**Background**

People who have lost a whole arm at the shoulder joint have no stump to steer an artificial one. A surgeon can move the arm's nerves into the chest muscle, which then gives four separate muscle signals at the skin. A young prosthetics company wants a powered right arm with its body socket for such wearers, and wants the first units worn at home soon. Each arm is fitted to one person from a body scan.

**Goals**

- The wearer bends the elbow, turns the hand and grips at will.
- The hand carries 3 kg. The elbow lifts it through level. The straight arm holds it level, to the front and to the side.
- Loads stay held with the power off.
- The elbow bends at least 120°, unloaded in 1.5 s.
- The hand makes a half turn in 3 s and gives 1.5 N m.
- The grip opens 80 mm and squeezes briefly with 70 N.
- The upper arm swings freely in walking, or stays put fore and aft in steps of 15° or less. Changing over must not need the other hand.
- The upper arm can be set at least 90° out to the side, and turned 75° each way about its length.

**Constraints**

- 25 arms a year; a premium product, but with little money for tooling.
- Shoulder to elbow 290 mm and elbow to wrist 290 mm, within 5 mm, to match the other arm.
- At most 3.5 kg with the socket. Upper arm and forearm at most 100 mm across, to pass a sleeve.
- 300 loaded elbow lifts on a charge. The battery is changed without tools, or charged in place to IEC 60601-1, with the arm dead meanwhile.
- One switch, in reach of the other hand, stops all drives.
- The socket meets sweat daily; the hand gets wet and comes off without tools.

## Design

## What 3 kg does to each joint

The load sits 98 mm beyond the wrist, 386 mm from the elbow axis.

- **Elbow, forearm level:** 3 × 9.81 × 0.386 = 11.4 N m. Forearm and hand add about 3.2, so 14.6 N m.
- **Shoulder, straight arm level:** 3 × 9.81 × 0.677 = 19.9 N m. The arm's own weight adds about 9, so 29 N m, to the front or to the side.
- **Upper-arm rotation, forearm level across it:** 14.6 N m again.

## Which joints get a motor

| Choice | Alternative | Why it loses |
|---|---|---|
| Shoulder locked or free, no motor | A second elbow drive there | Its 18.8 N m peak is well short of 29, and it can't swing freely |
| Strain-wave gear on the elbow axis | Screw in the forearm on a 30 mm crank | Over 135° the lever falls to 30 × cos 67.5° = 11.5 mm, so 1,270 N, and it takes the battery's room |
| One grip motor for all digits | A motor for each digit | Four signals can't steer five digits apart, and each would need its own gears and drive |
| Socket sintered from the scan | Laminate over a cast | A mould for every wearer |

Four signals make two opposed pairs, for elbow and hand. A touch pad behind the shoulder blade and a selector button on the socket's back serve the wrist.

## A shoulder that swings, then stands solid

A cup-shaped rotor runs on two rows of 45 balls, 3 mm in diameter, on a 50 mm circle. It carries 36 pins; six plungers in the fixed hub drop between them, so all six engage every 10°. At 29 N m each takes 29 / (6 × 0.0207) = 233 N if they share evenly. The 30° flanks turn that into 233 × tan 30° = 135 N of push-back. The cam slots therefore begin with 5° of concentric dwell, where no load can turn the cam.

A cable from a chin paddle draws the cam 24°. One press latches it free; the next lets a spring lock it.

## Two joints held by friction

For abduction, a slit boss clamps a bronze bush on a 10 mm axle with one M5 screw. I estimate 5.2 N m for each kN, so 5.6 kN for 29 N m. The wearer can then set the arm by hand, with no second lock to work.

Upper-arm rotation uses a flange between an acetal washer and the lip of a threaded band, with a wave washer pressing from below. At 1,160 N and 26.5 mm mean radius, two faces give 15.4 N m if friction averages 0.25. A lug stops the turn at 90° each way, so the leads can't be wound up.

## The elbow drive

A frameless 43 mm motor, a reverse-locking clutch and a size 14, 100:1 strain-wave set share the axis inside a 54 mm barrel. The motor gives 0.225 × 100 × 0.65 = 14.6 N m; the gear allows 14 on average, and the short peak is 18.8. Speed is 115°/s unloaded and 74°/s at rated torque. The clutch holds the load without current.

Two 7075 cheeks carry the forearm on bearings 54.5 mm apart. A sideways 14.6 N m makes 14.6 / 0.0545 = 268 N on each. The cheeks' tangs reach 130 mm from the axis, past the forearm shell's slotted root into its closed tube.

## Wrist and hand

- **Wrist:** a 16 mm self-holding gearmotor and a 17:37 gear pair give 0.9 × 37/17 × 0.95 = 1.86 N m at about 80°/s. The spindle is hollow, for a rotary plug that feeds the hand.
- **Grip:** a 22 mm gearmotor lies across the palm and drives a sector of a 70-tooth gear through 14 teeth: 3.1 × 5 × 0.9 = 14 N m at the peak. A link moves the thumb against the fingers. With tip levers of about 33 and 75 mm, the squeeze is 14 / 0.108 = 130 N before joint friction.
- **Pinions:** each runs in a bush on both sides of its teeth, so the gearheads carry torque only.
- **Quick release:** a sprung pawl drops into a square groove on the spindle's nose. A press on its tail through the glove frees the hand.

## A socket without moulds

The frame is 4 mm of nylon with a 1.8 mm liner. Cap and saddle are bonded and screwed to it, which makes one arch, and four ribs run from the joint's seat to the cap's feet. The shoulder's bosses pass through the cap, so its screws clamp metal only.

## Pieces and processes for 25 a year

| Family | Material | Process | What it asks of the shape |
|---|---|---|---|
| Socket shells, covers, arm shells | PA12 | Powder sintering; socket shells sealed | Free shapes, no draft |
| Shoulder, elbow and hand structure | 7075-T6 | Turned, milled; palm plates and index finger laser-cut | Related seats cut in one set-up |
| Wrist ring, rotator, mounting ring | 6061-T6 | Turned or laser-cut | Round or flat blanks |
| Arm plate | 7075-T6 | Milled from 40 mm plate, knee and all | One 8 mm profile right across its width |
| Gears | 42CrMo4 | Hobbed, hardened | Run-out for the hob |
| Plungers, cam, pawl | Stainless 420 | Milled or laser-cut, hardened | Play in bores hardened last |
| Friction bush, thumb link | Phosphor bronze | Turned; laser-cut | Plain forms |
| Glove, digit forms | Silicone | Moulded | The one set of moulds, shared by all arms |

Motors, strain-wave set, clutch, bearings, amplifiers, battery, switches and connectors are bought.

## Leads and power

Electrode leads loop past the shoulder with slack into the hollow upper arm, and end on a round board at the turntable. One signal cable, the motor's three wires and its sensors' lead cross the elbow through its hollow idle journal. Their loop under the side cover opens as the arm straightens.

The 11.1 V, 1.1 Ah pack feeds everything through one slide switch and a fuse. The charging supply shuts the electronics' converter down.

## Building and servicing

The shoulder is built first, and screws run from the ring inside the cap into its hub; then the cap is screwed to the frame from inside, and the liner covers those screws. The elbow is built from its output side, with the drive cheek, to the motor cap. The main board and the second cheek follow, and the forearm shell slides over them. The remaining forearm leads are plugged in through hatches under the battery cover. The glove goes over hand and forearm, and the band joins upper arm and elbow last. The glove's cuff is cut back along the elbow's crook, 50 mm from the upper arm's axis at full bend: the edge of a square-cut one would lie at 35 mm, where the upper arm's shell reaches 38. The loose cuff may turn with the hand, and its long side then folds in the crook; its drag and wear there are still to be tested.

The front panel comes off with three screws for the amplifiers, and the battery cover snaps off once the glove's cuff is rolled back.

## Check against the brief

| Target | Verdict |
|---|---|
| Elbow, wrist and grip at will | Each has its own inputs; to be tested on the wearer, once gains and thresholds are set |
| Carry 3 kg in the hand | Met at the grip: 29.4 N at the fingertips, 63 mm from their pivot, makes 1.9 N m against 7.4 rated |
| Lift 3 kg through level | Met for short lifts: 14.6 N m against an 18.8 peak; from hanging to full bend the load's cubic mean is 11.8, under the gear's 14 average |
| Hold it to the front | To be tested: 233 N a plunger assumes even sharing; stress and creep of the nylon cap and frame under 29 N m must be worked out first |
| Hold it to the side | Not met: needs the clamp above 5.6 kN and a thicker yoke, then a test |
| Hold with power off | Met at the drives, by clutch (14.6 / 100 = 0.15 of its 1 N m), self-holding gearhead and backlock; not met at the turntable, which needs a stiffer wave washer, nor at the abduction clamp, which needs a setting above 5.6 kN and a thicker yoke; both friction joints to be tested |
| Elbow 120°, in 1.5 s | Met: 135°; 120 / 115 = 1.04 s, which leaves 0.46 s for run-up and for slowing under its own weight, with 18.8 N m against the arm's own 3.2 |
| Half turn in 3 s, 1.5 N m | Met: 2.2 s, 1.86 N m |
| Open 80 mm, squeeze 70 N | Opening met: about 100 mm; squeeze to be tested: 130 N before the joints' friction and the glove's stiffness |
| Free swing; steps of 15° | Steps met: 10°, worked by the chin; free swing beside the socket to be tested, after its clearance is worked out through a stride |
| 90° out, 75° turn each way | Met: 150° and 90°, the full turn with the arm held clear of the socket |
| Arm lengths | Met: 291 and 288 mm |
| 3.5 kg | Met on an estimate of 3.0 kg; to be weighed |
| 100 mm across | Met: 88.5 mm over the upper arm's shell, 97.5 from its outer side to the soft leads beside its top, and 80 over the glove's cuff on the forearm |
| 300 lifts | To be tested: 12.2 Wh / (45 W × 1.8 s) gives about 540 for the elbow alone |
| Battery change, charging in place | Met, with the glove's cuff rolled back for a change; IEC 60601-1 to be tested |
| One stop switch | In reach, on the forearm's outside, but not met: the switch is rated for 12 V and a full pack gives 12.6. One rated to break at least 12.6 V DC at the pack's full current must replace it and be tested; it may need larger openings in the side cover and in the drive cheek behind, whose strength must then be checked |
| Sweat, wet hand | To be tested; the glove is the hand's only seal, the elbow has only shields and covers, and the battery cover's front seam lies open in the crook, where it needs a gasket that isn't in the model yet |
| Hand off without tools | Met: the pawl's 10° throw lifts it 1.4 mm, out of a 1 mm groove |
| 25 a year, premium cost | Processes suit the volume; not costed: parts and moulds have to be priced |

Three weak spots remain, and each could let a load fall. The friction joints have no positive lock and must be set for the wearer's loads. The turntable has only 5% in hand, and that rests on its friction. It needs a stiffer wave washer, and the abduction clamp a setting above 5.6 kN, both worked out from the lowest friction and pressure that wear and sweat leave; the arm will then be harder to set by hand. If the clamp's M5 button-head screw can't bear that force, a larger screw and boss must replace it. At the highest clamp setting I estimate 437 MPa at the yoke's screw holes against a typical yield of 503, and a yoke life of some 30,000 moves; both need a test. The yoke must be made thicker at these holes, at the cost of some weight and of some abduction, as it then meets the face plate sooner. The arm plate sees 176 MPa at its holes, too near the 193 of 5052-H32, which could be bent, so it is milled from 7075 with its 503. Both stresses and the yoke's life must be worked out again for the new clamp setting, and tested.

The model that follows still has the 12 V switch, the present wave washer and the thinner yoke. No arm should go home with a wearer until these and the clamp's setting are changed and proved, and yoke and arm plate have passed their test. The model also still has the clamp's M5 screw and its present boss, and the present switch openings in the side cover and drive cheek.

design.py (build123d, millimetres) builds the pieces and their assembly, and ends with product, the parts list, where each made piece names the folder of its shop programs. Its other words: bodies: what moves as one, the first standing still; joins: how the copies of a body hold; joints: a tree, each at 0 in the pose drawn; stops: copies that meet at the end of a range; loops: pins that close a linkage; couples: gears, screws, belts and cables; followers: pushed along until they touch; springs: their two ends; cables: drawn only; order: each copy with the way it comes from, and how far; show: about six seconds of the product at work; stands: false if it is held, hung or bolted down; mounted: what a wall, door or bench holds; along: threaded on before the wire is fixed; pushed: stays until it is moved on; bends: pressed aside as the other moves; in_place: wound, tied or threaded where it sits; limbs: a latch, tab or flap that bends as part of its piece; yearly: how many are made in a year; spec: the ratings, loads, sizes and flows of such a product; drives: what moves each axis; tools: tool points with their payload; unit: two parts of one bought reducer or screw; tolerances: datums, sizes and fits that matter, by piece. Part 1 of 5:

FILE: design.py
"""Myoelectric right arm for a shoulder disarticulation: frame socket, locking shoulder, friction turntable, powered elbow, wrist and hand."""

import math
from bisect import bisect
from functools import cache
from itertools import accumulate

from build123d import *


# ---------------------------------------------------------------- links and pose
SHOULDER_HEIGHT, SHOULDER_SUNK = 279, 4.5  # its back face lies in a register of the cap
EXTENSION, ABDUCTION, INWARD, FLEXION = 33, 12, 14, 124
AXLE_UP, AXLE_OUT = 8, 32  # abduction axle from the middle of the shoulder's back face
YOKE_ANGLE = 30
UPPER_ARM = 255  # axle to the middle of the clamp band
ELBOW_DROP, ELBOW_BACK = 36, 0.5  # elbow axis from there
FOREARM, WRIST_DROP = 288, 9  # elbow axis to the wrist face
ELBOW_RANGE, TURN_RANGE, GRIP_RANGE = 135, 90, 42

# ---------------------------------------------------------------- socket
TORSO_MIDDLE, TORSO_DOME, TORSO_LEAN = (-14, 170), 84, -26
# height, back, front, flank, far side, fullness, widest line
TORSO = [(-12, -120, 105, 40, 300, 2.5, 170), (35, -122, 106, 35, 305, 2.5, 170), (80, -124, 107, 24, 316, 2.5, 170), (120, -128, 104, 17, 323, 2.5, 170),
         (165, -134, 94, 17, 323, 2.5, 170), (205, -137, 80.5, 20, 320, 2.5, 170), (326, -136, 75, 24, 316, 2.5, 170)]
FRAME_WALL, LINER_WALL, LAYER_GAP = 4, 1.8, 0.15
LINER_IN, LINER_RUNS = FRAME_WALL + LAYER_GAP + LINER_WALL, 24
# bearing, height, and how far the liner stands out there
FRAME_LINE = [(-78, 9, 4), (-62, 6, 4), (-46, 22, 3), (-33, 39, 3), (-17, 63, 3), (-3, 75, 3), (14, 62, 3), (27, 38, 3), (42, 14, 3), (60, 6, 4), (78, 9, 4), (84, 45, 5),
              (77, 82, 6), (55, 94, 7), (37, 103, 7), (24, 109, 7), (16, 115, 7), (13, 130, 7), (17, 147, 7), (24, 159, 6), (38, 174, 5), (53, 184, 5), (73, 184, 5),
              (88, 200, 5), (91, 245, 5), (88, 286, 4), (64, 298, 4), (36, 292, 4), (18, 279, 4), (20, 256, 6), (28, 231, 11), (27, 208, 12), (21, 191, 12), (12, 177, 12),
              (4, 166, 12), (-4, 164, 12), (-13, 174, 12), (-15, 200, 10), (-11, 235, 8), (-10, 264, 5), (-16, 282, 3), (-29, 287, 2), (-39, 279, 2), (-47, 273, 2), (-53, 285, 2), (-64, 292, 2), (-82, 287, 4), (-86, 245, 5),
              (-82, 192, 5), (-64, 168, 5), (-42, 160, 6), (-30, 146, 7), (-28, 126, 7), (-37, 108, 7), (-56, 96, 7), (-77, 84, 6), (-84, 45, 5)]
VENT = [(-89, 249, 4.5), (-72, 245.5, 4.5), (-78, 249.5, 5)]  # x, z and radius of its corners
# The saddle and the front panel share one bevelled outline, and part at a height
SADDLE_WALL, SADDLE_BEVEL, PANEL_TOP, BOND_GAP, SEAM_GAP = 4.6, 35, 281, 0.2, 0.4
SADDLE_LINE = [(-56, 272), (-52, 287), (-52, 298), (-47, 307), (-38, 309), (-27, 308), (-16, 304.5), (-6, 298), (10, 292), (23, 287), (30, 275), (31, 256), (31, 238), (31, 222), (33, 212),
               (40, 202), (48, 193), (56, 188), (73, 187), (86, 201), (89.5, 245), (87, 286), (72, 299), (50, 303), (29, 306.5), (17.5, 310), (9, 316), (-10, 321.3), (-39, 323.5), (-67, 322.5),
               (-82, 310), (-84, 285), (-74, 269)]
# bearing, height, half width, rise
SADDLE_PAD = [(-70, 296, 5, -2), (-67.5, 303, 11, 0.2), (-63.5, 309.6, 16, 1.6), (-54, 317.3, 19, 3), (-39, 319.3, 22, 3.6), (-21, 317.5, 25, 5.4), (-8, 314.4, 26, 6.4), (1, 310.8, 22, 4.6), (6, 307.5, 15, 1.4), (10, 304.5, 7, -2)]
PANEL_ROOM, PANEL_ROOM_HIGH = [(39, 264), (38, 242), (38.5, 216), (47, 202), (57, 195), (73, 194), (82, 204), (84, 240), (81, 270), (72, 283), (55, 286), (40, 283)], 3.4  # for amplifiers and leads
LEAD_NOTCH = (93, 264)  # the leads leave the panel at this y, above this height
SADDLE_BOLTS, PANEL_BOLTS, SADDLE_SEAT = [(-61, 279), (-75, 279), (56, 290), (78, 287)], [(66.5, 198), (83, 246), (81, 271)], 4.2
CAP_WALL, CAP_SKIN, CAP_FOOT, CAP_RIB = 3.5, 3, 3, 2.5  # its feet are bonded on to the frame, and ribs run to them from the joint's seat
# depth from its face; then x and z at its rear corner, back, shoulder, top, brow, front, chin and bottom, and twice in the waist over the vent
CAP = [(0, [(-30, 262), (-36, 279), (-24, 302), (0, 310), (23, 302), (33, 279), (24, 256), (0, 247), (-14, 250), (-24, 256)]),
       (6, [(-52, 264), (-58, 281), (-41, 299), (0, 310.5), (32, 301), (43, 278), (32, 249), (0, 238), (-23, 248), (-39, 258)]),
       (18, [(-76, 262), (-84, 280), (-68, 295), (-2, 306.5), (40, 300), (52, 276), (39, 243), (0, 227), (-33, 246), (-56, 257)]),
       (36, [(-92, 259), (-99, 277), (-85, 295), (-6, 302.5), (44, 298), (56, 274), (44, 241), (0, 222), (-42, 246), (-68, 257)]),
       (60, [(-99, 257), (-106, 274), (-93, 292), (-12, 299), (45, 295), (58, 272), (46, 242), (0, 224), (-45, 246), (-72, 256)]),
       (84, [(-100, 257), (-107, 272), (-90, 287), (-18, 294), (40, 288), (54, 270), (44, 244), (0, 228), (-45, 246), (-72, 255)]),
       (104, [(-98, 257), (-104, 270), (-86, 282), (-18, 288), (32, 280), (46, 266), (38, 246), (0, 232), (-45, 246), (-72, 254)])]
CAP_RIBS, CAP_RIB_REACH = (10, 178, 202, 335), 66
CAP_SEAMS, CAP_SEAM_FROM = (36, 44), 286  # two seams run up its front
CAP_SCREWS, CAP_BOSS = [(-14, 262), (-20, 274), (-27, 261), (23, 274), (24.5, 256)], (12, 8)  # from inside the frame
SEAT_D, SEAT_OUT, SEAT_IN, TIP_ROOM = 10, 1, -3.9, -4.5  # flat seats outside and inside the frame; the liner is recessed under the screws' tips
TEE_NUT_SLAB, TEE_NUT_L, TEE_NUT_SEAT = (16, 9), 3.5, -2.8  # each nut's oblong base is bonded into a pocket of its shape
# Flat patches, each laid on a straight bed of the frame: bearing, height, turn, the bed's radius and height, thickness, corners
PATCHES = {"back_patch": (-44, 212, 0, 120, 0.3, 2, [(-29, -15, -4), (-10, -35, -5), (37, -4, -6), (40, 10, -10), (27, 29, -10), (7, 41, -15), (-24, 42, -8), (-36, 28, -10), (-36, -2, -10)]),
           "side_patch": (-12.5, 141, 6, 95, 0.8, 3, [(-21, -20, -2), (17, -24, -2), (21, 20, -2), (-17, 24, -2)]),
           "wing_patch": (-35, 62, -12, 90, 0.4, 1.5, [(-18, -16, -4), (14, -13, -8), (24, -2, -6), (18, 16, -5), (-23, 7, -4)])}
SITES = [(45, 228), (56, 216), (66.5, 238), (77, 215)]  # the four muscle sites
PAD_SIZE, PAD_WALL, PAD_SEAT = (33, 13), 3, -6.3  # a soft strip keeps each site's contacts on the skin
DOME_PITCH, DOME_D, DOME_HIGH, DOME_STUD, DOME_SEAT = 11, 7.5, 3, 10.6, PAD_SEAT - PAD_WALL
DOME_NECK, DOME_KEY, DOME_KEY_DEEP = 5, 1.3, 1.8  # the neck stops on the frame; a hex key turns the stud's end, through the amplifier, so the crown is smooth
AMPLIFIER, AMPLIFIER_SEAT, TERMINAL_L = (29, 14, 4.8), -2, 3.8
LINING_SPOT, LINING_SIZE = (-29.3, 311.7), (88, 63, 5)
SELECTOR_SPOT, CHIN_SPOT, CHIN_SEAT, CHIN_THROW = (-66, 186), (56, 293), 5, 42
# The chin presses the paddle down: one press draws the cable and latches, the next lets it go, and the puller's spring lifts the paddle and locks the shoulder
CHIN_PIVOT, CHIN_LEAN, CHIN_REACH = 4.5, 165, 24
TOUCH_SPOT, TOUCH_D, TOUCH_SEAT, TOUCH_TURN = (-67, 258), 20, -3.6, 15  # the shoulder blade presses it
WEB, RIVET_GRIP, PAD_GRIP = 1.5, 6, 4  # the thickness of the webbing, which has loop pile on both faces; the rivets' grips
TAB_WASHER = (4.3, 12, 1)  # ISO 7093
# Each strap runs in a plane that falls toward the sound side, through corners (x, distance, radius)
LOWER_PLANE, LOWER_WIDTH = (62, 60, 9), 50  # y, z, slope
LOWER_STRAP = [(73.5, -18), (95.1, 10, 60), (110.5, 72, 150), (110.5, 125, 35), (42, 222, 50), (-95, 222, 70), (-126, 125, 120), (-126, 55)]
LOWER_PATCH = [(51, -34), (69.8, -22.8, 40), LOWER_STRAP[1], (105.9, 53.5)]  # 80 mm of it lie under the strap
SIDE_PAD, SIDE_PAD_Z, SIDE_PAD_CORNER, SIDE_PAD_WALL = [(63.2, 192), (42, 222, 50), (-95, 222, 70), (-114, 162.5)], (-24, 79), 10, PAD_GRIP - WEB
SIDE_LINING, SIDE_SEAMS, RIVET_WELL = 6, (27, 45), 9  # foam; its seams lie so many degrees round the front bend, and the rivets' heads in wells
UPPER_PLANE, UPPER_WIDTH = (62, 269, 26), 25
UPPER_PATCH, UPPER_PATCH_WIDTH = [(63.3, 17), (74.2, 40, 70), (84.2, 84, 200), (87.3, 115)], 31  # 65 mm of it lie under the strap
CHEST_STRAP = [(76.5, 50), UPPER_PATCH[2], (92.8, 170, 80), (55, 270, 42), (12, 270)]
BACK_STRAP = [(-1, 270), (-105, 270, 64), (-143, 150, 150), (-132, -7.3, 8), (-124, -11.3)]
BUCKLE_TAB, TAB_HOLE = [(-112.4, -17.1), (-97.6, -24.5, 10), (-73, -25)], 15  # it passes through a slot, and is screwed down inside the cap
BUCKLE_BAR, BUCKLE_SIDE, BUCKLE_T, LOOP_R, LOOP_FALL = 6.5, (23, 2), 2, 1.8, 10
# Each end is folded round a buckle's bar. The far ends and the tab are hot-cut and box-stitched, and the tab is screwed through both layers; the back strap's near end is pulled tight and laid on hook tape.
SEWN_L, HOOK_L = 38, 80
TAIL_SEWN, TAIL_HOOKED = 2 * WEB + 0.05, 3 * WEB  # how far a tail's outer face stands off its strap's path

# ---------------------------------------------------------------- locking shoulder
SHOULDER_D, STATOR_D, SHOULDER_PITCH, WIRE_BORE = 61, 57, 0.75, 12
TRACK_T, RACE_FLOOR, STATOR_RIM, HUB_TOP, ROTOR_FLOOR, ROTOR_TOP = 4.5, 9.5, 13.5, 16, 16.3, 23.1
BALL_D, BALL_R, BALLS, BALL_ROWS, RACE_PLAY = 3, 25, 45, (11.02, 16.02), 0.02
LOCK_PINS, LOCK_PIN_R, LOCK_PIN_Z = 36, 20.7, 9.9
PLUNGERS, PLUNGER_W, PLUNGER_Z, PLUNGER_TAIL, PLUNGER_TIP, PLUNGER_LAND, WEDGE = 6, 3.9, 12, 10, 20.9, 0.47, 30  # so blunt a wedge lets go under load
DRIVE_PIN_D, DRIVE_PIN_R, PLUNGER_TRAVEL, CAM_TURN, CAM_DWELL, CAM_D, CAM_BORE, CAM_T = 2.5, 13, 1.7, 24, 5, 35.6, 15, 2
PULLER_R, PULLER_TRAVEL, PULLER_X, PULLER_W, PULLER_T, CHANNEL_END = 16.5, 7, (-8, 3), 4, 3.3, 19.5
MOUNT_R, MOUNT_SCREWS, RING_D, RING_BORE, RING_T = 21.3, 5, 51, 32, 2  # the ring is bedded in the cap in epoxy, which also fills the room round the bosses
MOUNT_BOSS_D, MOUNT_DOWEL_ANGLES = 8, (90, 234)  # the track plate's bosses pass through the cap: they carry the torque, and the screws clamp metal only
RIM_TOP, RIM_LIP, RIM_HOLE_R, RIM_HOLES, RIM_HOLE_D, RIM_HOLE_DEEP = 19.6, (27.6, 22.8), 25.6, 6, 2.5, 1.2  # the holes take the pin spanner that sets the races
FACE_D, FACE_T, FACE_SCREW_R, FACE_SCREWS, FACE_THREAD = 58, 1.5, 21.4, 6, 3.2  # the face plate turns with the rotor, and keeps lint out of the races
# The clamp gives 5.2 N m for each kN in its class 10.9 screw (friction 0.15): 5.6 kN hold the straight arm level with its payload, 29 N m
BOSS_W, BOSS_R, EAR_R, AXLE_D, BUSH_D = 19.8, 8.4, 7, 10, 12
CLAMP_Y, CLAMP_END, CLAMP_SEAT, CLAMP_WELL, CLAMP_WELL_R = 17.5, 22.6, 38.7, 11.6, 1
YOKE_W, YOKE_L, YOKE_T, YOKE_SLOT, YOKE_STEP, AXLE_PIN_D = 38, 60, 6.2, 16.5, 15.5, 3
YOKE_ROOT_R = 3  # in the corner of the step that the plate is laid against
YOKE_HOLES = [(x, -23 - 10 * k) for x in (-15, 15) for k in range(4)]
EAR_X = (BOSS_W + YOKE_W) / 4
PLATE_T, PLATE_BEND_AT, PLATE_BEND_R, PLATE_TONGUE, PLATE_TONGUE_W = 8, 61.7, 12, 80, 34
PLATE_NECK, PLATE_NECK_R, PLATE_INSET = 66, 6, 1  # the tongue begins so far from the axle, after a radius, and lies so far inside the arm's axis
PLATE_WELLS, PLATE_WELL_D, PLATE_WELL_DEEP = [(x, y) for x, y in YOKE_HOLES if -y < AXLE_UP + FACE_D / 2], 6, 2  # the heads that come to lie over the face plate are sunk

# ---------------------------------------------------------------- upper arm and turntable; heights are from the middle of the band
# height, back, front, outside, inside, fullness
UPPER = [(4.8, -34.7, 34.7, -34.7, 34.7, 2), (25, -38.5, 36, -36.5, 36.5, 2), (46, -43, 38.5, -39, 39, 2), (69, -46.5, 40.5, -40.5, 40, 2), (94, -47, 41.5, -40.5, 40, 2),
         (118, -45, 40, -37, 38, 2), (140, -40, 36.5, -31, 34, 2.1), (160, -33.5, 32, -23, 30, 2.3), (180, -26, 26, -14, 25, 2.7), (194, -21, 21.5, -7, 21, 3.5)]
SHELL_WALL, SHELL_ROOF, LEAD_WINDOW = 2.5, 3, (34, 10, 12.5)  # width, depth, and how far it lies inside the arm's axis
SITE_LANES, TOUCH_LANE, SELECTOR_LANE = [(13.2 - 3.2 * k, 12.5, 3) for k in range(4)], (-13, 11.5, 4), (-7.5, 13.5, 3)  # x, y and diameter of the leads in it
BAND_D, BAND_W, BAND_THREAD, BAND_PITCH, BAND_SCREW_R, BAND_SLIT = 70, 9, 58, 0.75, 32.3, 1.5
COLLAR_D, COLLAR_BORE, COLLAR_TOP, FLANGE_D, FLANGE_Z, WASHER_T = 52, 46, 24, 56.6, (1.1, 2.8), 1
WAVE_WASHER = (50.4, 57.2, 0.6, 10, 1.06)  # bore, outside, thickness, waves, free height
COLLAR_GROOVES, RING_GROOVES = (10, 17), (-26, -19)  # 2 wide and 0.8 deep, to key the resin
TABLE_Z, TABLE_NECK, LUG_W, LUG_ARC = (-7.5, -0.7, 4), 54, 4, 6  # the stops' lugs reach so many degrees to each side
TABLE_SCREWS = [(x, y) for x in (-16, 16) for y in (-11, 11)]
TABLE_DOWELS, TABLE_SLOT, TRUNK_X = [(-9, -11), (9, -11)], (10, 14, 9), -3
ROUND_BOARD_D, ROUND_BOARD_Z, ROUND_BOARD_SCREWS, BOARD_T = 44.5, 7, [(-17.5, 0), (17.5, 0)], 1.6

# ---------------------------------------------------------------- elbow
BARREL_D, BARREL_HALF, SADDLE_X, SADDLE_HALF = 54, 28, (ELBOW_BACK - 21, ELBOW_BACK + 21), 15
GEAR_D, GEAR_PILOT, GEAR_Z, GEAR_PCD, GEAR_SCREWS, GEAR_RATIO = 50, 38, (-3.5, 2.5), 44, 8, 100  # size 14 strain-wave set
CUP_END, CUP_BOSS, CUP_PCD, CUP_BORE = 20, 2.4, 17, 11
OUT_BEARING, IDLE_BEARING, SHAFT_BEARING = (25, 37, 7), (25, 32, 4), (5, 9, 3)
OUT_FLANGE = (40, 1.5)
CLUTCH_D, CLUTCH_Z, CARRIER_FLANGE = 26, (-10.8, -4.3), 2.5
MOTOR_D, MOTOR_Z, MAGNET_D, ROTOR_HUB_D, DOG_R = 43, (-22.3, -9.8), 30, 16, 6  # the air gap, 30 x 8.5, gives 0.225 N m without overheating
SHAFT_D, SHAFT_END_D, SHAFT_FLAT, SHAFT_Z = 6, 5, 2.5, (-25.5, 15.6)
# A multi-turn wave washer behind the outer ring in the flexspline's clamp holds the shaft against the wave generator's thrust with 34 N, and takes up 0.3 mm of scatter either way
PRELOAD_WASHER, PRELOAD_GAP = (7.2, 8.8), 3.6
# The commutation is set by the cap: two unevenly spaced dowels centre and clock the Hall ring, and a radial pin keys the stator
HALL_R, HALL_ANGLES, HALL_T, TIMING_PIN, STATOR_KEY_Z, STATOR_KEY_DEEP = 11, (200, 350), 1.6, (2, 4), -17, 0.8
CAP_FACE, CAP_SCREW_Z, CAP_SCREW_ANGLES, LEAD_SLOT = -27.7, -24.8, (30, 150, 270), 9
CAP_FLANGE_D, CAP_STOP, HUB_FLOAT = 51.6, -26.7, 0.2  # the cap's flange stops in the housing; the end play of rotor hub and clutch
SENSOR_R, WIPER_ANGLE, ELBOW_STOP_R, ELBOW_STOP_ANGLE = 21, 225, 23.5, 270
COVER_R, COVER_HALF, COVER_SCREW = 29.3, 28.2, (25.2, -5)
COVER_INNER_R = 28.3  # the covers' barrel is slimmer toward the body
CHEEK_Z, CHEEK_R, CHEEK_L, CHEEK_Y, CHEEK_BEVEL, TOE = (28.5, 32), 27, 68, (-22, 1), 1.2, 0.8
TANG_END, TANG_Y, TANG_PLAY, TANG_SCREW, TANG_SCREW_SEAT = 130, (-19, -1), 0.15, (122, -10), 36  # the cheeks run on into the forearm's closed tube
BLOCK_X, BLOCK_Z, LEDGE_END, BLOCK_SCREWS, BLOCK_DOWEL = (42, 68), (-22, -11), 77, (47, 63), 55
LEDGE_W, CHEEK_SCREW_DEEP, CHEEK_DOWEL_DEEP = 47, 9.5, 6.5
SHELL_SCREWS, KEEL_END = [(x, y) for x in (48, 62) for y in (-12, 12)], 110  # two ribs run out from the screws' boss
SWITCH_AT, SWITCH_SEAT, SWITCH_THROW = (33, -11), 35.2, 3
CHEEK_WINDOW, LEADS_AT, LEAD_DRUM, LEAD_GAP, LEAD_BEND = (14.4, 7.4), (43, -7), 48, 2.4, 10  # the leads' loop under the inner side cover

# ---------------------------------------------------------------- forearm
DISC_R, DISC_HALF, SIDE_END, SIDE_TOP, FOREARM_WALL = 29.5, 36, 90, 7, 2
IDLE_STEP = 1.5  # cheek and disc are so much smaller on the body's side
FOREARM_SKIN = [(0, -35.5, 35.5, -28, 10, 6), (25, -35.7, 35.7, -32, 12, 5), (48, -36, 36, -37.5, 15, 3.6), (66, -36.4, 36.4, -42.5, 22, 2.5),
                *[(x, -r, r, -r - WRIST_DROP, r - WRIST_DROP, 2) for x, r in ((84, 36.8), (110, 36.8), (143, 35), (195, 32.4), (240, 30.2), (286, 28.4))]]
SIDE_SCREWS, SIDE_SCREW_SEAT = [(85, 2.7), (85, -24)], 30.5  # under the cuff
PACK, PACK_X, PACK_Z, DECK_X, DECK_Z = (72, 34, 17), 152, -5.4, (92, 222), 13
CHARGE_X, CHARGE_SEAT, CHARGE_WALL = 32, -32.5, 3  # keyed five-way socket for charging and fitting, in the underside, clear of the cuff
CHARGE_THREAD, CHARGE_PITCH, CHARGE_THREAD_L, CHARGE_NUT = 7, 0.5, 7, (9, 2)
MAIN_BOARD, BOARD_X, BOARD_Z, BOARD_SCREWS = (152, 51), 68.5, -18, [(72.5, -20), (72.5, 20)]
# ways, amperes a way, length, width, height of the socket, height with its plug
CONNECTORS = {"VH3": (3, 10, 11.8, 8.5, 10.9, 16.5), "GH5": (5, 1, 9.5, 4.3, 4.1, 7.3), "GH8": (8, 1, 13.3, 4.3, 4.1, 7.3), **{f"XH{ways}": (ways, 3, 2.5 * ways + 2.4, 5.75, 7, 9.8) for ways in (2, 4, 6)},
              **{f"PH{ways}": (ways, 2, 2 * ways + 1.9, 4.5, 6, 8) for ways in (2, 3, 8)}}
# kind, x, y and angle on the boards
MAIN_SOCKETS = {"battery": ("VH3", 30, 12, 90), "switch": ("XH4", 30, -12, 90), "elbow": ("XH6", 20, 13, 90), "sensors": ("PH8", 19.5, -9, 90), "wrist": ("PH2", 132, 16, 0), "grip": ("XH2", 145, -16, 0),
                "trunk in": ("GH8", 11, 9, 90), "charge": ("GH5", 29.5, 0.15, 90)}
ROUND_SOCKETS = {**{f"site {k + 1}": ("PH3", x, y, 0) for k, (x, y) in enumerate([(9.5, 13), (9, 7), (5, -16), (-5, -16)])}, "selector": ("PH2", -13, 10, 90), "touch": ("PH2", 10, -7, 90),
                 "trunk out": ("GH8", -3, -0.5, 180)}
TRUNK_SLOT = (11, 5.5, 7.5)  # in the round board: length, width, y; the trunk's plug passes through it endwise

# ---------------------------------------------------------------- wrist; z runs along the forearm from the wrist face
WRIST_RING_D, WRIST_RING_L, ROTATOR_D, WRIST_BEARING, TAIL_BEARING = 50, 30, 44, (17, 26, 5), (12, 21, 5)  # 50 mm lamination ring
ROTATOR_Z, WRIST_PLATE_T, WRIST_SCREW_Z, WRIST_SCREW_ANGLES = (-22, -16, -0.5), 6, -9, (30, 150, 270)
PLATE_SCREW_R, PLATE_SCREW_ANGLES = 17.5, (30, 150, 270)
WRIST_MODULE, WRIST_TEETH, WRIST_GEAR_W, WRIST_SEAT_D, WRIST_FLAT = 0.5, (17, 37), 5, 10, 4.1
# DIN 471 10 x 1: its lugs sweep R8.1, which is 0.5 inside the plate's recess and 0.65 short of the pinion's tips
CLIP_GROOVE, CLIP_LUG, CLIP_BACK, CLIP_EYE = (9.6, 1.1), 3.3, 1.8, 1.5
SPINDLE_END, CLIP_ROOM = -24, 17.2
# Each pinion runs in a bush on either side of its teeth, so that the gearhead's shaft, in a blind socket, carries torque only.
WRIST_MOTOR_SHAFT, GRIP_MOTOR_SHAFT = (4, 1.5), (5, 2)  # diameter, and the flat's distance from the axis
WRIST_BUSHES, GRIP_BUSHES, PINION_BUSH_L = ((6, 8), (3, 4.5)), ((8, 10), (5, 7)), 4  # bore and outside, on the motor's side and on the far one
PILOT_L, SOCKET_DEEP, SOCKET_PLAY, END_PLAY, RUNNING = 1, 7, 0.06, 0.2, 0.03
WRIST_CENTRES = WRIST_MODULE * sum(WRIST_TEETH) / 2
NOSE_D, NOSE_L, NOSE_CONE, NOSE_DOWEL_R, SPINDLE_BORE = 18, 10, 1.5, 5.8, 6
JACK_D, JACK_END, COAX_END = 3.5, 20, 24
# Quick-disconnect: the nose's cone lifts a sprung pawl, which drops into a square groove; no pull frees it, only a press on its tail, through the glove.
PAWL_Z, PAWL_T, PAWL_BITE, PAWL_FLOOR, PAWL_PIVOT, PAWL_PIN_D, PAWL_THROW, PAWL_ANGLE = (3.1, 5.2), 2, 1, 7.8, (11.5, 9), 2.5, 10, 22
PAWL_SPRING_X, PAWL_SPRING_Y, PAWL_PIN_END = (1.5, 10.5), 15.5, 8.7
BASE_D, BASE_T, TONGUE_END, TONGUE_W = 46, 12, 32, 18
HAND_SCREW_ANGLES, HAND_SCREW_Z = (45, 315, 135, 225), 8

# ---------------------------------------------------------------- hand: x to the knuckles, y to the palm, z to the thumb
GLOVE_WALL, INNER_WALL, PALM_DOME, PALM_LEAN, PALM_END, BACK_END, PINCH_ANGLE = 1.8, 1.6, 24, 3, 92, 82, 20
GLOVE = [*[(x, -r, r, -r, r, 2, 0) for x, r in ((-208, 40), (-178, 39.7), (-145, 37.8), (-93, 35.2), (-48, 33), (-8, 31.4))],
         (10, -30, 32, -31, 34, 2.1, 1), (30, -26, 37, -35, 43, 2.3, 4), (50, -23, 40, -37.5, 49, 2.5, 7), (70, -21, 35, -37.5, 48.5, 2.7, 8.5), (108, -17.5, 28, -35, 45, 2.8, 8.5)]
# x, y, z, half depth, half width, fullness. The fingers leave the back of the hand flush and side by side, swell at their two joints, and are rounder toward their tips
INDEX = [(62, -3, 29, 9, 9, 3), (84, -4.5, 32.5, 13, 10.3, 3), (102, 1.5, 33.5, 11.4, 11.2, 2.8), (114.5, 13, 34, 11.4, 11.5, 2.6), (119.5, 25, 33.5, 10, 10.4, 2.4), (121, 35, 33, 10, 10.4, 2.3), (120, 43, 32.5, 9.4, 9.6, 2.1)]
MIDDLE = [(62, -7, 10.5, 9, 9.5, 4.5), (85, -6, 10.8, 12.8, 10.1, 4.5), (106, 0.5, 10.8, 11, 10.2, 3.4), (120, 12.5, 10.9, 11, 10.3, 2.7), (125.5, 25, 11, 9.8, 9.9, 2.4), (126.5, 36.5, 11.2, 9.9, 9.9, 2.3),
          (124, 45.3, 11.8, 9.2, 9.4, 2.1)]
RING = [(60, -5, -9, 9, 8.5, 4), (84, -4.5, -10, 12.5, 9.4, 4), (104, 2, -10.3, 10.4, 9.6, 3.2), (118.5, 13.5, -10.4, 10.4, 9.7, 2.6), (124, 25, -10.2, 9.3, 9.4, 2.4), (124.5, 35, -10, 9.4, 9.4, 2.3), (122, 43, -9.7, 8.4, 8.9, 2.1)]
LITTLE = [(58, 0, -22, 8, 6, 3), (80, 0, -27.5, 11.5, 7, 3), (96, 8, -29, 9, 7.8, 2.8), (107.5, 17.5, -29.5, 9, 8.1, 2.5), (112.5, 27, -29, 8, 7.9, 2.3), (113, 35, -28.7, 8, 7.9, 2.2), (110.5, 42, -28, 7.2, 7.5, 2.1)]
THUMB = [(24, 8, 12, 16, 16, 2), (46, 26, 23, 19, 19, 2), (70, 48, 27, 15, 14.5, 2.1), (97, 62.5, 28, 12.2, 13.3, 2.3), (115, 64, 26, 10.8, 13.6, 2.3)]  # its tip meets those of index and middle finger
FORM_PLAY, GRIP_SHUT = 0.4, -4
FINGER_PIVOT, THUMB_PIVOT, MOTOR_BEARING = (84, -3), (42, 22), 154
PALM_PLATES, PALM_T, UPPER_PALM_T, FINGER_BUSH_L, THUMB_BUSH = (-12.8, 19), 3, 5, 5, (6, 8)
PALM_SCREWS, PALM_DOWELS, DOWEL_D, DOWEL_DEEP = [(x, y) for x in (17, 26) for y in (-5, 5)], [(17, 0), (28.5, 0)], 2.5, 5
GRIP_MODULE, GRIP_TEETH, GRIP_SHIFT, SECTOR_Z, SECTOR_SPAN = 0.7, (14, 70), 0.3, (24.2, 30.2), (141, 204)
GRIP_STOP_R, GRIP_STOP_ANGLE, GRIP_STOP_D = 16, 143, 4  # a pin in a slot of the sector ends the travel both ways, and the motor is cut off by its current
GRIP_CENTRES = GRIP_MODULE * sum(GRIP_TEETH) / 2
CRANK_R, FINGER_CRANK, THUMB_CRANK, TIE_R, TIE_ANGLE = 14, 103, 246, 12, 18
LINK_Z, LINK_T, LINK_PIN_D, INDEX_Z, MIDDLE_Z = 30.4, 3, 5, (30.2, 36.2), (7.5, 13.5, 18.8)
BRIDGE_Z, BRIDGE_SEAT, BRIDGE_SCREW, BRIDGE_DOWEL = (33.6, 37.6), 35.2, (14, 75), (15, 49)  # radius and angle about the motor
THUMB_TIP_Z, THUMB_STEPS = (20, 26.5), (95, 102)  # the thumb's tip is set down, midway between the two fingers
# the metal fingers' backbones: x, y, half width
INDEX_BONE = [(84, -3, 6.5), (103, 3, 5.5), (116.5, 17, 4.5), (121, 33, 4), (120, 44, 4)]
MIDDLE_BONE = [(84, -3, 6.5), (107, 1, 5.5), (121.5, 14.5, 4.5), (126.5, 33, 4), (124, 46, 4)]
THUMB_BONE = [(42, 22, 7.5), (70, 48, 5.5), (96, 62.5, 4.5), (116, 64, 4.5)]
RING_BONE = [(84, -3, 6), (104, 2, 4), (119.5, 15, 3), (124.5, 31, 2.5), (122, 43, 2)]
LITTLE_BONE = [(84, -3, 4.5), (92.5, 9.5, 3.5), (106.5, 16, 2.8), (113, 30, 2.5), (111, 41, 2)]
# Ring and little finger sit on the axle and the tie pin, like the other two: the bone's two faces, the hub's relief and its end
RING_Z, LITTLE_Z, AXLE_L, TIE_L = (-14, -10, -7.5, 7.5), (-30.5, -26.5, -18.5, -14), 60, 55
HUB_RADII, PLATE_ROOM = (4.5, 3.6), 16  # the ring finger's bone passes round the lower plate's end and its bush
# The inner hand: the heights of the palm shell's seam and of the little finger's gap, and where that gap begins
GUARD_SEAM, LITTLE_GAP = 12, (-17, 77)
GUARD_START, GUARD_SCREW, GUARD_SEAT = 26, (7, 62), 41.8  # the guard closes the palm over the gears; its screws stand at this radius and angle about the motor
GUARD_FOOT = (72, 77)  # beside the teeth it rests on the upper plate's edge
THUMB_GAP, THUMB_GAP_TOP = [(20, 14), (47, 14), (72, 38), (72, 60), (20, 60)], 35.5

# ---------------------------------------------------------------- screws and fits
PITCH = {2: 0.4, 2.5: 0.45, 3: 0.5, 4: 0.7, 5: 0.8}
CLEAR = {2: 2.4, 2.5: 2.9, 3: 3.4, 4: 4.5, 5: 5.5}
BEARING_FIT, GLUE_GAP, QUENCH_PLAY = 0.006, 0.04, 0.1  # on the diameter: a step of a bearing's fit, the room for retaining compound, and the play of a bore that is hardened last
DOWEL_FLOAT = 1
SLIP, LEAD_IN, UNREAMED = 0.04, 0.3, 0.6  # play taken off a spigot, the chamfer that leads it in, and the end of a blind hole that a reamer doesn't reach

# ---------------------------------------------------------------- modelling tools
def section(x, y0, y1, z0, z1, n, mid, spans=12):
    """The outline across X at x: y0 to y1 wide at height mid, z0 to z1 high. n: 2 an ellipse, 3 full, 6 nearly square."""
    y, half, edges = (y0 + y1) / 2, (y1 - y0) / 2, []
    for high in (z1 - mid, z0 - mid):
        turns = [k * math.pi / 400 for k in range(401)]
        rise = [abs(math.sin(t)) ** (2 / n) if 0 < k < 400 else 0 for k, t in enumerate(turns)]
        fine = [Vector(x, y + half * math.copysign(abs(math.cos(t)) ** (2 / n), math.cos(t)), mid + high * r) for t, r in zip(turns, rise)]
        run = [0, *accumulate((b - a).length for a, b in zip(fine, fine[1:]))]
        spots = [(bisect(run, s := run[-1] * k / spans) - 1, s) for k in range(1, spans)]
        points = [fine[0], *(fine[i] + (fine[i + 1] - fine[i]) * ((s - run[i]) / (run[i + 1] - run[i])) for i, s in spots), fine[-1]]
        ways = [Vector(0, 0, way * high).normalized() * (run[-1] / spans) for way in (1, -1)]
        edges.append(Edge.make_spline(points, ways, parameters=list(range(spans + 1)), scale=False))
    return Wire(edges)


def domed(row, depth, lean):
    """Rows that close an end over depth, with its crown moved by lean."""
    x, y0, y1, z0, z1, n, mid = row
    y = (y0 + y1) / 2
    return [(x + depth * (1 - math.sqrt(1 - f * f)), y + (y0 - y) * f + lean * (1 - f), y + (y1 - y) * f + lean * (1 - f), mid + (z0 - mid) * f, mid + (z1 - mid) * f, n, mid)
            for f in (0.12, 0.2, 0.3, 0.4, 0.5, 0.6, 0.7, 0.8, 0.87, 0.93, 0.97, 0.99, 1)]


def even(rows, step):
    """Rows at even steps, on curves that pass through the given ones and never overshoot them."""
    steps = [math.hypot(b[0] - a[0], max(abs(v - u) for u, v in zip(a[1:5], b[1:5]))) for a, b in zip(rows, rows[1:])]
    rates = [[(v - u) / h for u, v in zip(a, b)] for a, b, h in zip(rows, rows[1:], steps)]
    slopes = [rates[0], *([2 * p * q / (p + q) if p * q > 0 else 0 for p, q in zip(a, b)] for a, b in zip(rates, rates[1:])), rates[-1]]
    out, count = [], max(round(sum(steps) / step), 8)
    for i in range(count):
        s, k = i * sum(steps) / (count - 1), 0
        while k < len(steps) - 1 and s > steps[k]:
            s, k = s - steps[k], k + 1
        t, h = s / steps[k], steps[k]
        out.append([(1 + 2 * t) * (1 - t) ** 2 * a + t * (1 - t) ** 2 * h * p + t * t * (3 - 2 * t) * b + t * t * (t - 1) * h * q
                    for a, b, p, q in zip(rows[k], rows[k + 1], slopes[k], slopes[k + 1])])
    return out


def lofted(rows, wall=0.0, dome=0, lean=0, past=1.0, step=15, at=Plane.XY):
    """A smooth solid along X through rows (x, y0, y1, z0, z1, n[, mid]); dome closes its far end.
    With wall: the room inside it, which runs past an open end; a negative wall gives a layer outside."""
    rows = [(*r[:6], r[6] if len(r) > 6 else (r[3] + r[4]) / 2) for r in rows]
    if wall:
        near = [(rows[max(k - 1, 0)], rows[min(k + 1, len(rows) - 1)]) for k in range(len(rows))]
        rows = [(r[0], *(r[i] + wall * math.hypot(1, (b[i] - a[i]) / (b[0] - a[0])) * (1 if i % 2 else -1) for i in range(1, 5)), *r[5:]) for r, (a, b) in zip(rows, near)]
        rows[0] = (rows[0][0] - past, *rows[0][1:])
        rows[-1] = (rows[-1][0] + (-wall if dome else past), *rows[-1][1:])
    if dome:
        rows = rows[:-1] + domed(rows[-1], wall - dome, lean)[::-1]
    return Solid.make_loft([at * section(*r) for r in even(rows, step)])


def digit_rings(stations, wall):
    """The sections of a finger or thumb through stations (x, y, z, half depth, half width, fullness), with a round tip beyond the last one."""
    path = Edge.make_spline([Vector(*s[:3]) for s in stations])
    places = [0, *(path.param_at_point(Vector(*s[:3])) for s in stations[1:-1]), 1]
    rows = even([(u * path.length, s[3] - wall, s[4] - wall, 0, 0, s[5]) for u, s in zip(places, stations)], 5)
    rings = [(path @ (u := min(run / path.length, 1)), path % u, deep, wide, n) for run, deep, wide, _, _, n in rows]
    end, way, deep, wide, n = rings[-1]
    rings += [(end + way * deep * math.sin(a), way, deep * math.cos(a), wide * math.cos(a), n) for a in map(math.radians, (20, 40, 56, 70, 82))]
    return [(Plane(p, way, way.cross(Vector(0, 0, 1)).cross(way)), *sizes) for p, way, *sizes in rings]


def digit(stations, wall=0.0):
    return Solid.make_loft([at * section(0, -deep, deep, -wide, wide, n, 0, spans=6) for at, deep, wide, n in digit_rings(stations, wall)])


def largest(shape):
    return max(shape.solids(), key=lambda s: s.volume)


@cache
def torso(depth=0.0):
    """The wearer's trunk as the frame wraps it, or the layer that lies depth further in."""
    return lofted(TORSO, depth, TORSO_DOME, TORSO_LEAN, past=depth, step=18, at=UPRIGHT)


@cache
def spot(bearing, height):
    """The plane on the frame's outside at a bearing (0 the flank, 90 the front) and a height: X level, Z outward."""
    start = Vector(TORSO_MIDDLE[0], TORSO_MIDDLE[1], height)
    way = Vector(math.sin(math.radians(bearing)), -math.cos(math.radians(bearing)), 0)
    point, normal = max(torso().find_intersection_points(Axis(start, way)), key=lambda hit: (hit[0] - start).dot(way))
    return Plane(point, x_dir=Vector(0, 0, 1).cross(normal), z_dir=normal)


def trim_line(line, margins=False, bevel=0):
    """A closed band that stands on the trunk along a line of (bearing, height[, the liner's margin]): square, or leaning inward by a bevel."""
    planes = [spot(*p[:2]) for p in line]
    points = [p.origin for p in planes]
    outward = [(points[(k + 1) % len(line)] - points[k - 1]).cross(p.z_dir).normalized() for k, p in enumerate(planes)]
    if margins:
        points = [q + away * row[2] for q, away, row in zip(points, outward, line)]
    steps = [0, *accumulate((b - a).length for a, b in zip(points, points[1:] + points[:1]))]
    rises = [p.z_dir - away * math.tan(math.radians(bevel)) for p, away in zip(planes, outward)]
    rims = [Edge.make_spline([q + rise * out for q, rise in zip(points, rises)], periodic=True, parameters=steps) for out in ((-2, 9) if bevel else (-13, 14))]
    if margins:
        return Shell([Face.make_surface_from_curves(*(rim.trim(k / LINER_RUNS, (k + 1) / LINER_RUNS) for rim in rims)) for k in range(LINER_RUNS)])
    return Face.make_surface_from_curves(*rims)


def panel(inner, outer, line, margins=False, bevel=0):
    """What a trim line encloses of the layer between two depths."""
    return min((torso(outer) - torso(inner)).split(trim_line(line, margins, bevel), Keep.ALL), key=lambda s: s.volume)


def polar(radius, angle, about=(0, 0)):
    return about[0] + radius * math.cos(math.radians(angle)), about[1] + radius * math.sin(math.radians(angle))


def circle_of(radius, count, first=0.0):
    return [polar(radius, first + 360 * k / count) for k in range(count)]


def radial(radius, angle, z):
    """A place on a barrel, with its Z pointing outward."""
    return Rot(0, 0, angle) * Pos(radius, 0, z) * Rot(0, 90, 0)


def outline(points, plane=Plane.XY):
    """A face through points (u, v[, corner]): a positive corner is a chamfer, a negative one a radius."""
    edges, ends = [], []
    for before, here, after in zip(points[-1:] + points[:-1], points, points[1:] + points[:1]):
        p, corner = Vector(*here[:2]), here[2] if len(here) > 2 else 0
        a, b = (Vector(*before[:2]) - p).normalized(), (Vector(*after[:2]) - p).normalized()
        opening = math.radians(a.get_angle(b)) / 2
        reach = corner if corner >= 0 else -corner / math.tan(opening)
        ends.append((p + a * reach, p + b * reach, p + (a + b).normalized() * -corner * (1 / math.sin(opening) - 1) if corner < 0 else None))
    for (start, end, crown), (following, _, _) in zip(ends, ends[1:] + ends[:1]):
        if crown is not None:
            edges.append(Edge.make_three_point_arc(start, crown, end))
        edges += [Edge.make_line(p, q) for p, q in ((start, end), (end, following))[crown is not None:] if (q - p).length > 1e-6]
    face = Face(Wire(edges))
    return plane * (face if face.normal_at().Z > 0 else -face)


def turn(points, mode=Mode.ADD):
    """Revolves an outline of (radius, z[, corner]) about Z."""
    revolve(outline(points, Plane.XZ), Axis.Z, mode=mode)


def raise_from(face, z0, z1, mode=Mode.ADD):
    """Extrudes a face of the XY plane between two heights."""
    extrude(Pos(0, 0, z0) * face, z1 - z0, dir=(0, 0, 1), mode=mode)


def pegs(places, d, z0, z1, mode=Mode.ADD):
    """Cylinders between two heights at points or places."""
    with Locations(*places), Locations((0, 0, (z0 + z1) / 2)):
        Cylinder(d / 2, abs(z1 - z0), mode=mode)


def holes(places, d, z0, z1):
    pegs(places, d, z0, z1, Mode.SUBTRACT)


def tapped(places, d, mouth, end):
    """Blind threads, with the tap drill's hole two pitches deeper."""
    holes(places, d, mouth, end)
    holes(places, d - PITCH[d], mouth, end + math.copysign(2 * PITCH[d], end - mouth))


def countersunk(places, d, depth):
    """Holes for ISO 10642 screws whose heads lie flush with the places."""
    holes(places, CLEAR[d], 0, -depth)
    with Locations(*places):
        Cone(d / 2, 1.12 * d, 0.62 * d, align=(Align.CENTER, Align.CENTER, Align.MAX), mode=Mode.SUBTRACT)
    holes(places, 2.24 * d, 0, 4)


def rectangle(xs, ys, radius=0):
    return outline([(x, y, -radius) for x, y in ((xs[0], ys[0]), (xs[1], ys[0]), (xs[1], ys[1]), (xs[0], ys[1]))])


def block(xs, ys, zs, mode=Mode.ADD, radius=0):
    """A box between limits, with round upright corners if it has a radius."""
    raise_from(rectangle(xs, ys, radius), *zs, mode)


def both(size):
    return -size / 2, size / 2


def strut(a, b):
    """The face that wraps two circles (x, y, radius)."""
    way = math.degrees(math.atan2(b[1] - a[1], b[0] - a[0]))
    side = math.degrees(math.acos((a[2] - b[2]) / math.dist(a[:2], b[:2])))
    on = lambda circle, angle: polar(circle[2], way + angle, circle)
    return Face(Wire([Edge.make_line(on(a, -side), on(b, -side)), Edge.make_three_point_arc(on(b, -side), on(b, 0), on(b, side)),
                      Edge.make_line(on(b, side), on(a, side)), Edge.make_three_point_arc(on(a, side), on(a, 180), on(a, -side))]))


def oval(length, width):
    return strut(*((side, 0, width / 2) for side in both(length - width)))


def dowel_slot(dowels, d):
    """The second of two dowels stands in a slot that points at the first, so that their distance may scatter."""
    angle = math.degrees(math.atan2(dowels[1][1] - dowels[0][1], dowels[1][0] - dowels[0][0]))
    return Pos(*dowels[1]) * Rot(0, 0, angle) * oval(d + DOWEL_FLOAT, d + SLIP / 2)


def wrapped(circles):
    """The face that a band wraps round circles (x, y, radius), given anticlockwise."""
    ways = [math.degrees(math.atan2(b[1] - a[1], b[0] - a[0]) - math.acos((a[2] - b[2]) / math.dist(a[:2], b[:2]))) for a, b in zip(circles, circles[1:] + circles[:1])]
    edges = []
    for c, following, come, go in zip(circles, circles[1:] + circles[:1], ways[-1:] + ways[:-1], ways):
        edges += [Edge.make_three_point_arc(*(polar(c[2], come + (go - come) % 360 * f, c) for f in (0, 0.5, 1))), Edge.make_line(polar(c[2], go, c), polar(following[2], go, following))]
    return Face(Wire(edges))


def bone(joints, radius=0):
    """A finger's outline along joints (x, y, half width), with a radius in its crooks."""
    with BuildSketch() as shape:
        for a, b in zip(joints, joints[1:]):
            add(strut(a, b))
        corners = [v for v in shape.vertices() if any(1e-3 < math.dist((v.X, v.Y), j[:2]) - j[2] < 1.5 for j in joints[1:-1])]
        if radius:
            fillet(corners, radius)
    return shape.sketch


def arc_groove(radius, width, first, last):
    """A round-ended groove about the origin between two angles."""
    middle, half = (first + last) / 2, width / 2
    return Face(Wire([Edge.make_three_point_arc(*(polar(radius + half, a) for a in (first, middle, last))),
                      Edge.make_three_point_arc(polar(radius + half, last), polar(half, last + 90, polar(radius, last)), polar(radius - half, last)),
                      Edge.make_three_point_arc(*(polar(radius - half, a) for a in (last, middle, first))),
                      Edge.make_three_point_arc(polar(radius - half, first), polar(half, first - 90, polar(radius, first)), polar(radius + half, first))]))


def flatted(d, flat):
    """A round section with one flat, toward +X."""
    half = math.sqrt(d * d / 4 - flat * flat)
    return Face(Wire([Edge.make_three_point_arc((flat, half), (-d / 2, 0), (flat, -half)), Edge.make_line((flat, -half), (flat, half))]))


BACKLASH = 0.05


def gear(module, teeth, shift=0.0):
    """An involute gear's face, 20 degrees, with a tooth on +X."""
    pitch = module * teeth / 2
    base, root, tip = pitch * math.cos(math.radians(20)), pitch + (shift - 1.25) * module, pitch + (shift + 1) * module
    involute = lambda r: math.tan(a := math.acos(min(base / r, 1))) - a
    half = lambda r: math.degrees((module * (math.pi / 2 + 2 * shift * math.tan(math.radians(20))) - BACKLASH) / (2 * pitch) + involute(pitch) - involute(r))
    radii, edges = [root + (tip - root) * k / 4 for k in range(5)], []
    for at in (360 * k / teeth for k in range(teeth)):
        rise, fall = [polar(r, at - half(r)) for r in radii], [polar(r, at + half(r)) for r in radii[::-1]]
        edges += [Edge.make_spline([Vector(*p) for p in rise]), Edge.make_three_point_arc(rise[-1], polar(tip, at), fall[0]), Edge.make_spline([Vector(*p) for p in fall]),
                  Edge.make_three_point_arc(fall[-1], polar(root, at + 180 / teeth), polar(root, at + 360 / teeth - half(root)))]
    return Face(Wire(edges))


def legs(corners):
    """A path through corners (x, y[, radius]) as (start, heading, straight length, turn, radius), left turns positive."""
    points = [Vector(*c[:2]) for c in corners]
    headings = [math.degrees(math.atan2((b - a).Y, (b - a).X)) for a, b in zip(points, points[1:])]
    turns = [(b - a + 180) % 360 - 180 for a, b in zip(headings, headings[1:])] + [0]
    radii = [c[2] for c in corners[1:-1]] + [0]
    cuts = [0] + [r * math.tan(math.radians(abs(t)) / 2) for r, t in zip(radii, turns)]
    return [(polar(cuts[k], headings[k], corners[k]), headings[k], (points[k + 1] - points[k]).length - cuts[k] - cuts[k + 1], turns[k], radii[k]) for k in range(len(headings))]


def ribbon(corners, near, far):
    """The face between two offsets to the right of a path."""
    edges, ends = [], []
    for offset in (near, far):
        for start, heading, length, bend, radius in legs(corners):
            end = polar(length, heading, start)
            if length > 1e-6:
                edges.append(Edge.make_line(polar(offset, heading - 90, start), polar(offset, heading - 90, end)))
            if bend:
                side = math.copysign(90, bend)
                centre = polar(radius, heading + side, end)
                edges.append(Edge.make_three_point_arc(*(polar(radius + offset * side / 90, heading - side + bend * f, centre) for f in (0, 0.5, 1))))
        ends.append((polar(offset, legs(corners)[0][1] - 90, corners[0]), polar(offset, heading - 90, end)))
    return Face(Wire(edges + [Edge.make_line(a, b) for a, b in zip(*ends)]))


def beside(corners, offset):
    """The path that runs so far to the right of another."""
    runs = legs(corners)
    middle = [(*polar(offset / math.cos(math.radians(bend / 2)), heading + bend / 2 - 90, corner), radius + offset * math.copysign(1, bend)) for corner, (_, heading, _, bend, radius) in zip(corners[1:-1], runs)]
    return [polar(offset, runs[0][1] - 90, corners[0]), *middle, polar(offset, runs[-1][1] - 90, corners[-1])]

def looped(corners, off, leg, along, side=1):
    """A strap's path with its end folded round a buckle's bar, to its right (side 1) or left. The tail runs back beside it, and stops so far along one of its straight legs."""
    heading, radius, tail = legs(corners)[-1][1], LOOP_R + WEB, beside(corners, side * off)[::-1]
    start, last = legs(tail)[leg][:2]
    landing = [(*polar(-LOOP_FALL, heading, tail[0]), LOOP_R)] * (legs(tail)[0][2] > LOOP_FALL + 2)
    rest = [*landing, *tail[1:leg + 1], polar(along, last, start)]
    fall = math.dist(tail[0], rest[0][:2])
    close = math.asin(radius / math.hypot(fall, off - radius)) - math.atan2(off - radius, fall)
    far = polar(radius, heading, corners[-1])
    back = polar(radius * (1 + math.tan(math.pi / 4 + close / 2)), heading - 90 * side, far)
    return [*corners[:-1], (*far, radius), (*back, radius), *rest]


def strap_plane(y, z, slope):
    return Location((0, y, z), (-slope, 0, 0))


def on_strap(corners, leg, along, out=WEB):
    """A place on the outside of a strap, so far along one of its straight legs."""
    start, heading = legs(corners)[leg][:2]
    return Location(Plane(polar(out, heading - 90, polar(along, heading, start)), x_dir=polar(1, heading), z_dir=polar(1, heading - 90)))


# ---------------------------------------------------------------- where the links lie
SHOULDER = Location(Plane((0, SHOULDER_SUNK, SHOULDER_HEIGHT), (1, 0, 0), (0, -1, 0)))
STATOR = SHOULDER * Rot(0, 0, -(EXTENSION % (360 / LOCK_PINS)))
ROTOR = SHOULDER * Rot(0, 0, -EXTENSION)
HINGE = ROTOR * Pos(0, AXLE_UP, AXLE_OUT) * Rot(-ABDUCTION, 0, 0)
YOKE = HINGE * Rot(-YOKE_ANGLE, 0, 0)
PLATE_TOP = EAR_R - YOKE_T
PLATE_KNEE = Pos(0, -PLATE_BEND_AT, PLATE_TOP - PLATE_T - PLATE_BEND_R) * Rot(YOKE_ANGLE, 0, 0) * Pos(0, 0, PLATE_BEND_R + PLATE_T / 2)
KNEE = (Rot(-YOKE_ANGLE, 0, 0) * PLATE_KNEE).position
ARM = HINGE * Pos(0, -UPPER_ARM, KNEE.Z + PLATE_INSET) * Rot(-90, 0, 0)
TABLE = ARM * Rot(0, 0, INWARD)
ELBOW = TABLE * Pos(-ELBOW_BACK, 0, -ELBOW_DROP) * Rot(90, 0, 0)
FORE = ELBOW * Rot(0, 0, FLEXION - 90) * Rot(-90, 0, 0)
CHEEK = FORE * Rot(90, 0, 0)
HAND = FORE * Pos(FOREARM, 0, -WRIST_DROP)
WRIST = HAND * Location(Plane((0, 0, 0), (0, 1, 0), (1, 0, 0)))
LOWER_LOOP, UPPER_LOOP = strap_plane(*LOWER_PLANE), strap_plane(*UPPER_PLANE)
UPRIGHT = Plane((0, 0, 0), (0, 0, 1), (0, 1, 0))
FLIP = Rot(180, 0, 0)


# ---------------------------------------------------------------- socket
LOWER_RIVET = on_strap(LOWER_STRAP, 6, 32)
SIDE_PAD_RIVETS = [on_strap(LOWER_STRAP, 4, along) for along in (8, 52)]
TAB_SCREW = UPPER_LOOP * on_strap(BUCKLE_TAB, 1, TAB_HOLE, -TAB_WASHER[2]) * FLIP
TAB_SEAT = -TAB_WASHER[2] - TAIL_SEWN
BUCKLES = [on_strap(strap, len(strap) - 2, legs(strap)[-1][2] + BUCKLE_BAR, WEB + LOOP_R) for strap in (CHEST_STRAP, BACK_STRAP)]
CAP_STEPS = [0, *accumulate(math.dist(a, b) for a, b in zip(CAP[1][1], CAP[1][1][1:] + CAP[1][1][:1]))]
CHIN_SCREWS = [(0, -10), (0, 10)]
CHIN_ARM = PULLER_TRAVEL / 2 / math.sin(math.radians(CHIN_THROW / 2))  # the arm that draws the cable
CHIN_NIPPLE = polar(CHIN_ARM, 90 - CHIN_THROW / 2)
CHIN_CABLE_Z = CHIN_PIVOT + CHIN_NIPPLE[1]
MOUNT_HOLES, MOUNT_DOWELS = circle_of(MOUNT_R, MOUNT_SCREWS, 270), [polar(MOUNT_R, angle) for angle in MOUNT_DOWEL_ANGLES]


def seat(where, out=0.0):
    return Location(spot(*where[:2]).offset(out))


def nut_seats():
    return [seat(s) for s in (*SADDLE_BOLTS, *PANEL_BOLTS, SELECTOR_SPOT)]


def cap_screws():
    return [seat(s, SEAT_IN) * FLIP for s in CAP_SCREWS]


def cap_inserts():
    return [*(seat(s, SEAT_OUT) * FLIP for s in CAP_SCREWS), TAB_SCREW * Pos(0, 0, TAB_SEAT)]


def site_seats(out=0.0):
    return [seat(s, out) * Rot(0, 0, 90) for s in SITES]


def dome_places():
    return [site * Pos(k * DOME_PITCH, 0, 0) for site in site_seats() for k in (-1, 0, 1)]


def patch_seat(name):
    bearing, height, angle, _, bed = PATCHES[name][:5]
    return seat((bearing, height), bed) * Rot(0, 0, angle)


def rolled(name, low, high):
    """A patch's outline, curved round its bed, between two heights."""
    radius, corners = PATCHES[name][3], PATCHES[name][-1]
    wedge = Solid.make_loft([outline([(x * (1 + z / radius), y, corner) for x, y, corner in corners], Plane.XY.offset(z)).outer_wire() for z in (-16, 6)], True)
    outer, inner = (Solid.make_cylinder(radius + z, 120, Plane((0, -60, -radius), (0, 0, -1), (0, 1, 0))) for z in (high, low))
    return wedge & (outer - inner)


def land(place, corners, width, under=0.0):
    """A raised bed for a strap's end."""
    return place * Pos(0, 0, -width / 2) * Solid.extrude(ribbon(corners, -15, -under), (0, 0, width))


def vent(margin):
    extrude(Plane.XZ * wrapped([(x, z, radius - margin) for x, z, radius in VENT]), 80, dir=(0, 1, 0), mode=Mode.SUBTRACT)


def make_socket_frame():
    beds = [land(LOWER_LOOP, LOWER_PATCH, LOWER_WIDTH, WEB), land(LOWER_LOOP, [(-126, 86), (-126, 60)], 30), *(patch_seat(name) * rolled(name, -7, 0) for name in PATCHES)]
    shell, beds = panel(FRAME_WALL, 0, FRAME_LINE), [bed - torso(2) for bed in beds]
    with BuildPart() as frame:
        add([shell, *beds])
        pegs([*nut_seats(), *map(seat, CAP_SCREWS)], SEAT_D, -2.5, SEAT_OUT)
        for site in site_seats(AMPLIFIER_SEAT):
            extrude(site * rectangle(both(AMPLIFIER[0] + 0.8), both(AMPLIFIER[1] + 0.8), 4), 6, mode=Mode.SUBTRACT)
        vent(0)
        holes(nut_seats(), 5.8, -10, 5)
        with Locations(*(place * Pos(0, 0, TEE_NUT_SEAT - 3) for place in nut_seats())):
            Box(*(side + 0.3 for side in TEE_NUT_SLAB), 6, mode=Mode.SUBTRACT)
        countersunk(cap_screws(), 4, 8)
        holes(dome_places(), CLEAR[3] + 0.2, -10, 5)
        holes(dome_places(), DOME_NECK + 0.6, -10, SEAT_IN)
        holes([LOWER_LOOP * LOWER_RIVET], 4.2, -RIVET_GRIP, 1)
        holes([LOWER_LOOP * LOWER_RIVET], 8, -RIVET_GRIP, -22)
        holes([seat(TOUCH_SPOT)], TOUCH_D + 1, -10, TOUCH_SEAT)
        extrude(seat(TOUCH_SPOT) * strut(*((*polar(reach, TOUCH_TURN), 2.6) for reach in (12, 22))), 8, both=True, mode=Mode.SUBTRACT)
    return frame.part


def make_liner():
    shell = panel(LINER_IN, FRAME_WALL + LAYER_GAP, FRAME_LINE, True)
    with BuildPart() as liner:
        add(shell)
        vent(0.5)
        holes(dome_places(), DOME_NECK + 0.8, -12, 0)
        holes([seat(TOUCH_SPOT)], TOUCH_D + 2, -12, 0)
        holes(nut_seats(), 6, TIP_ROOM, 0)
        holes([LOWER_LOOP * LOWER_RIVET], 8, -3, -22)
    return liner.part


def make_electrode_pad():
    with BuildPart() as pad:
        raise_from(oval(*PAD_SIZE), 0, PAD_WALL)
        holes([(k * DOME_PITCH, 0) for k in (-1, 0, 1)], DOME_NECK, 0, PAD_WALL)
    return pad.part


DOME_STOP = SEAT_IN - DOME_SEAT
ELECTRODE_DOME = [(0, -DOME_HIGH), (DOME_D / 2, -DOME_HIGH, -2.8), (DOME_D / 2, 0), (DOME_NECK / 2, 0), (DOME_NECK / 2, DOME_STOP), (1.1, DOME_STOP), (1.1, DOME_STOP + 1.4), (1.5, DOME_STOP + 1.4),
                  (1.5, DOME_STUD, 0.3), (0, DOME_STUD)]


def make_electrode_dome():  # M3 stud
    with BuildPart() as dome:
        turn(ELECTRODE_DOME)
        with BuildSketch(Plane.XY.offset(DOME_STUD)) as key:
            RegularPolygon(DOME_KEY / 2, 6, major_radius=False)
        extrude(key.sketch, -DOME_KEY_DEEP, mode=Mode.SUBTRACT)
    return dome.part
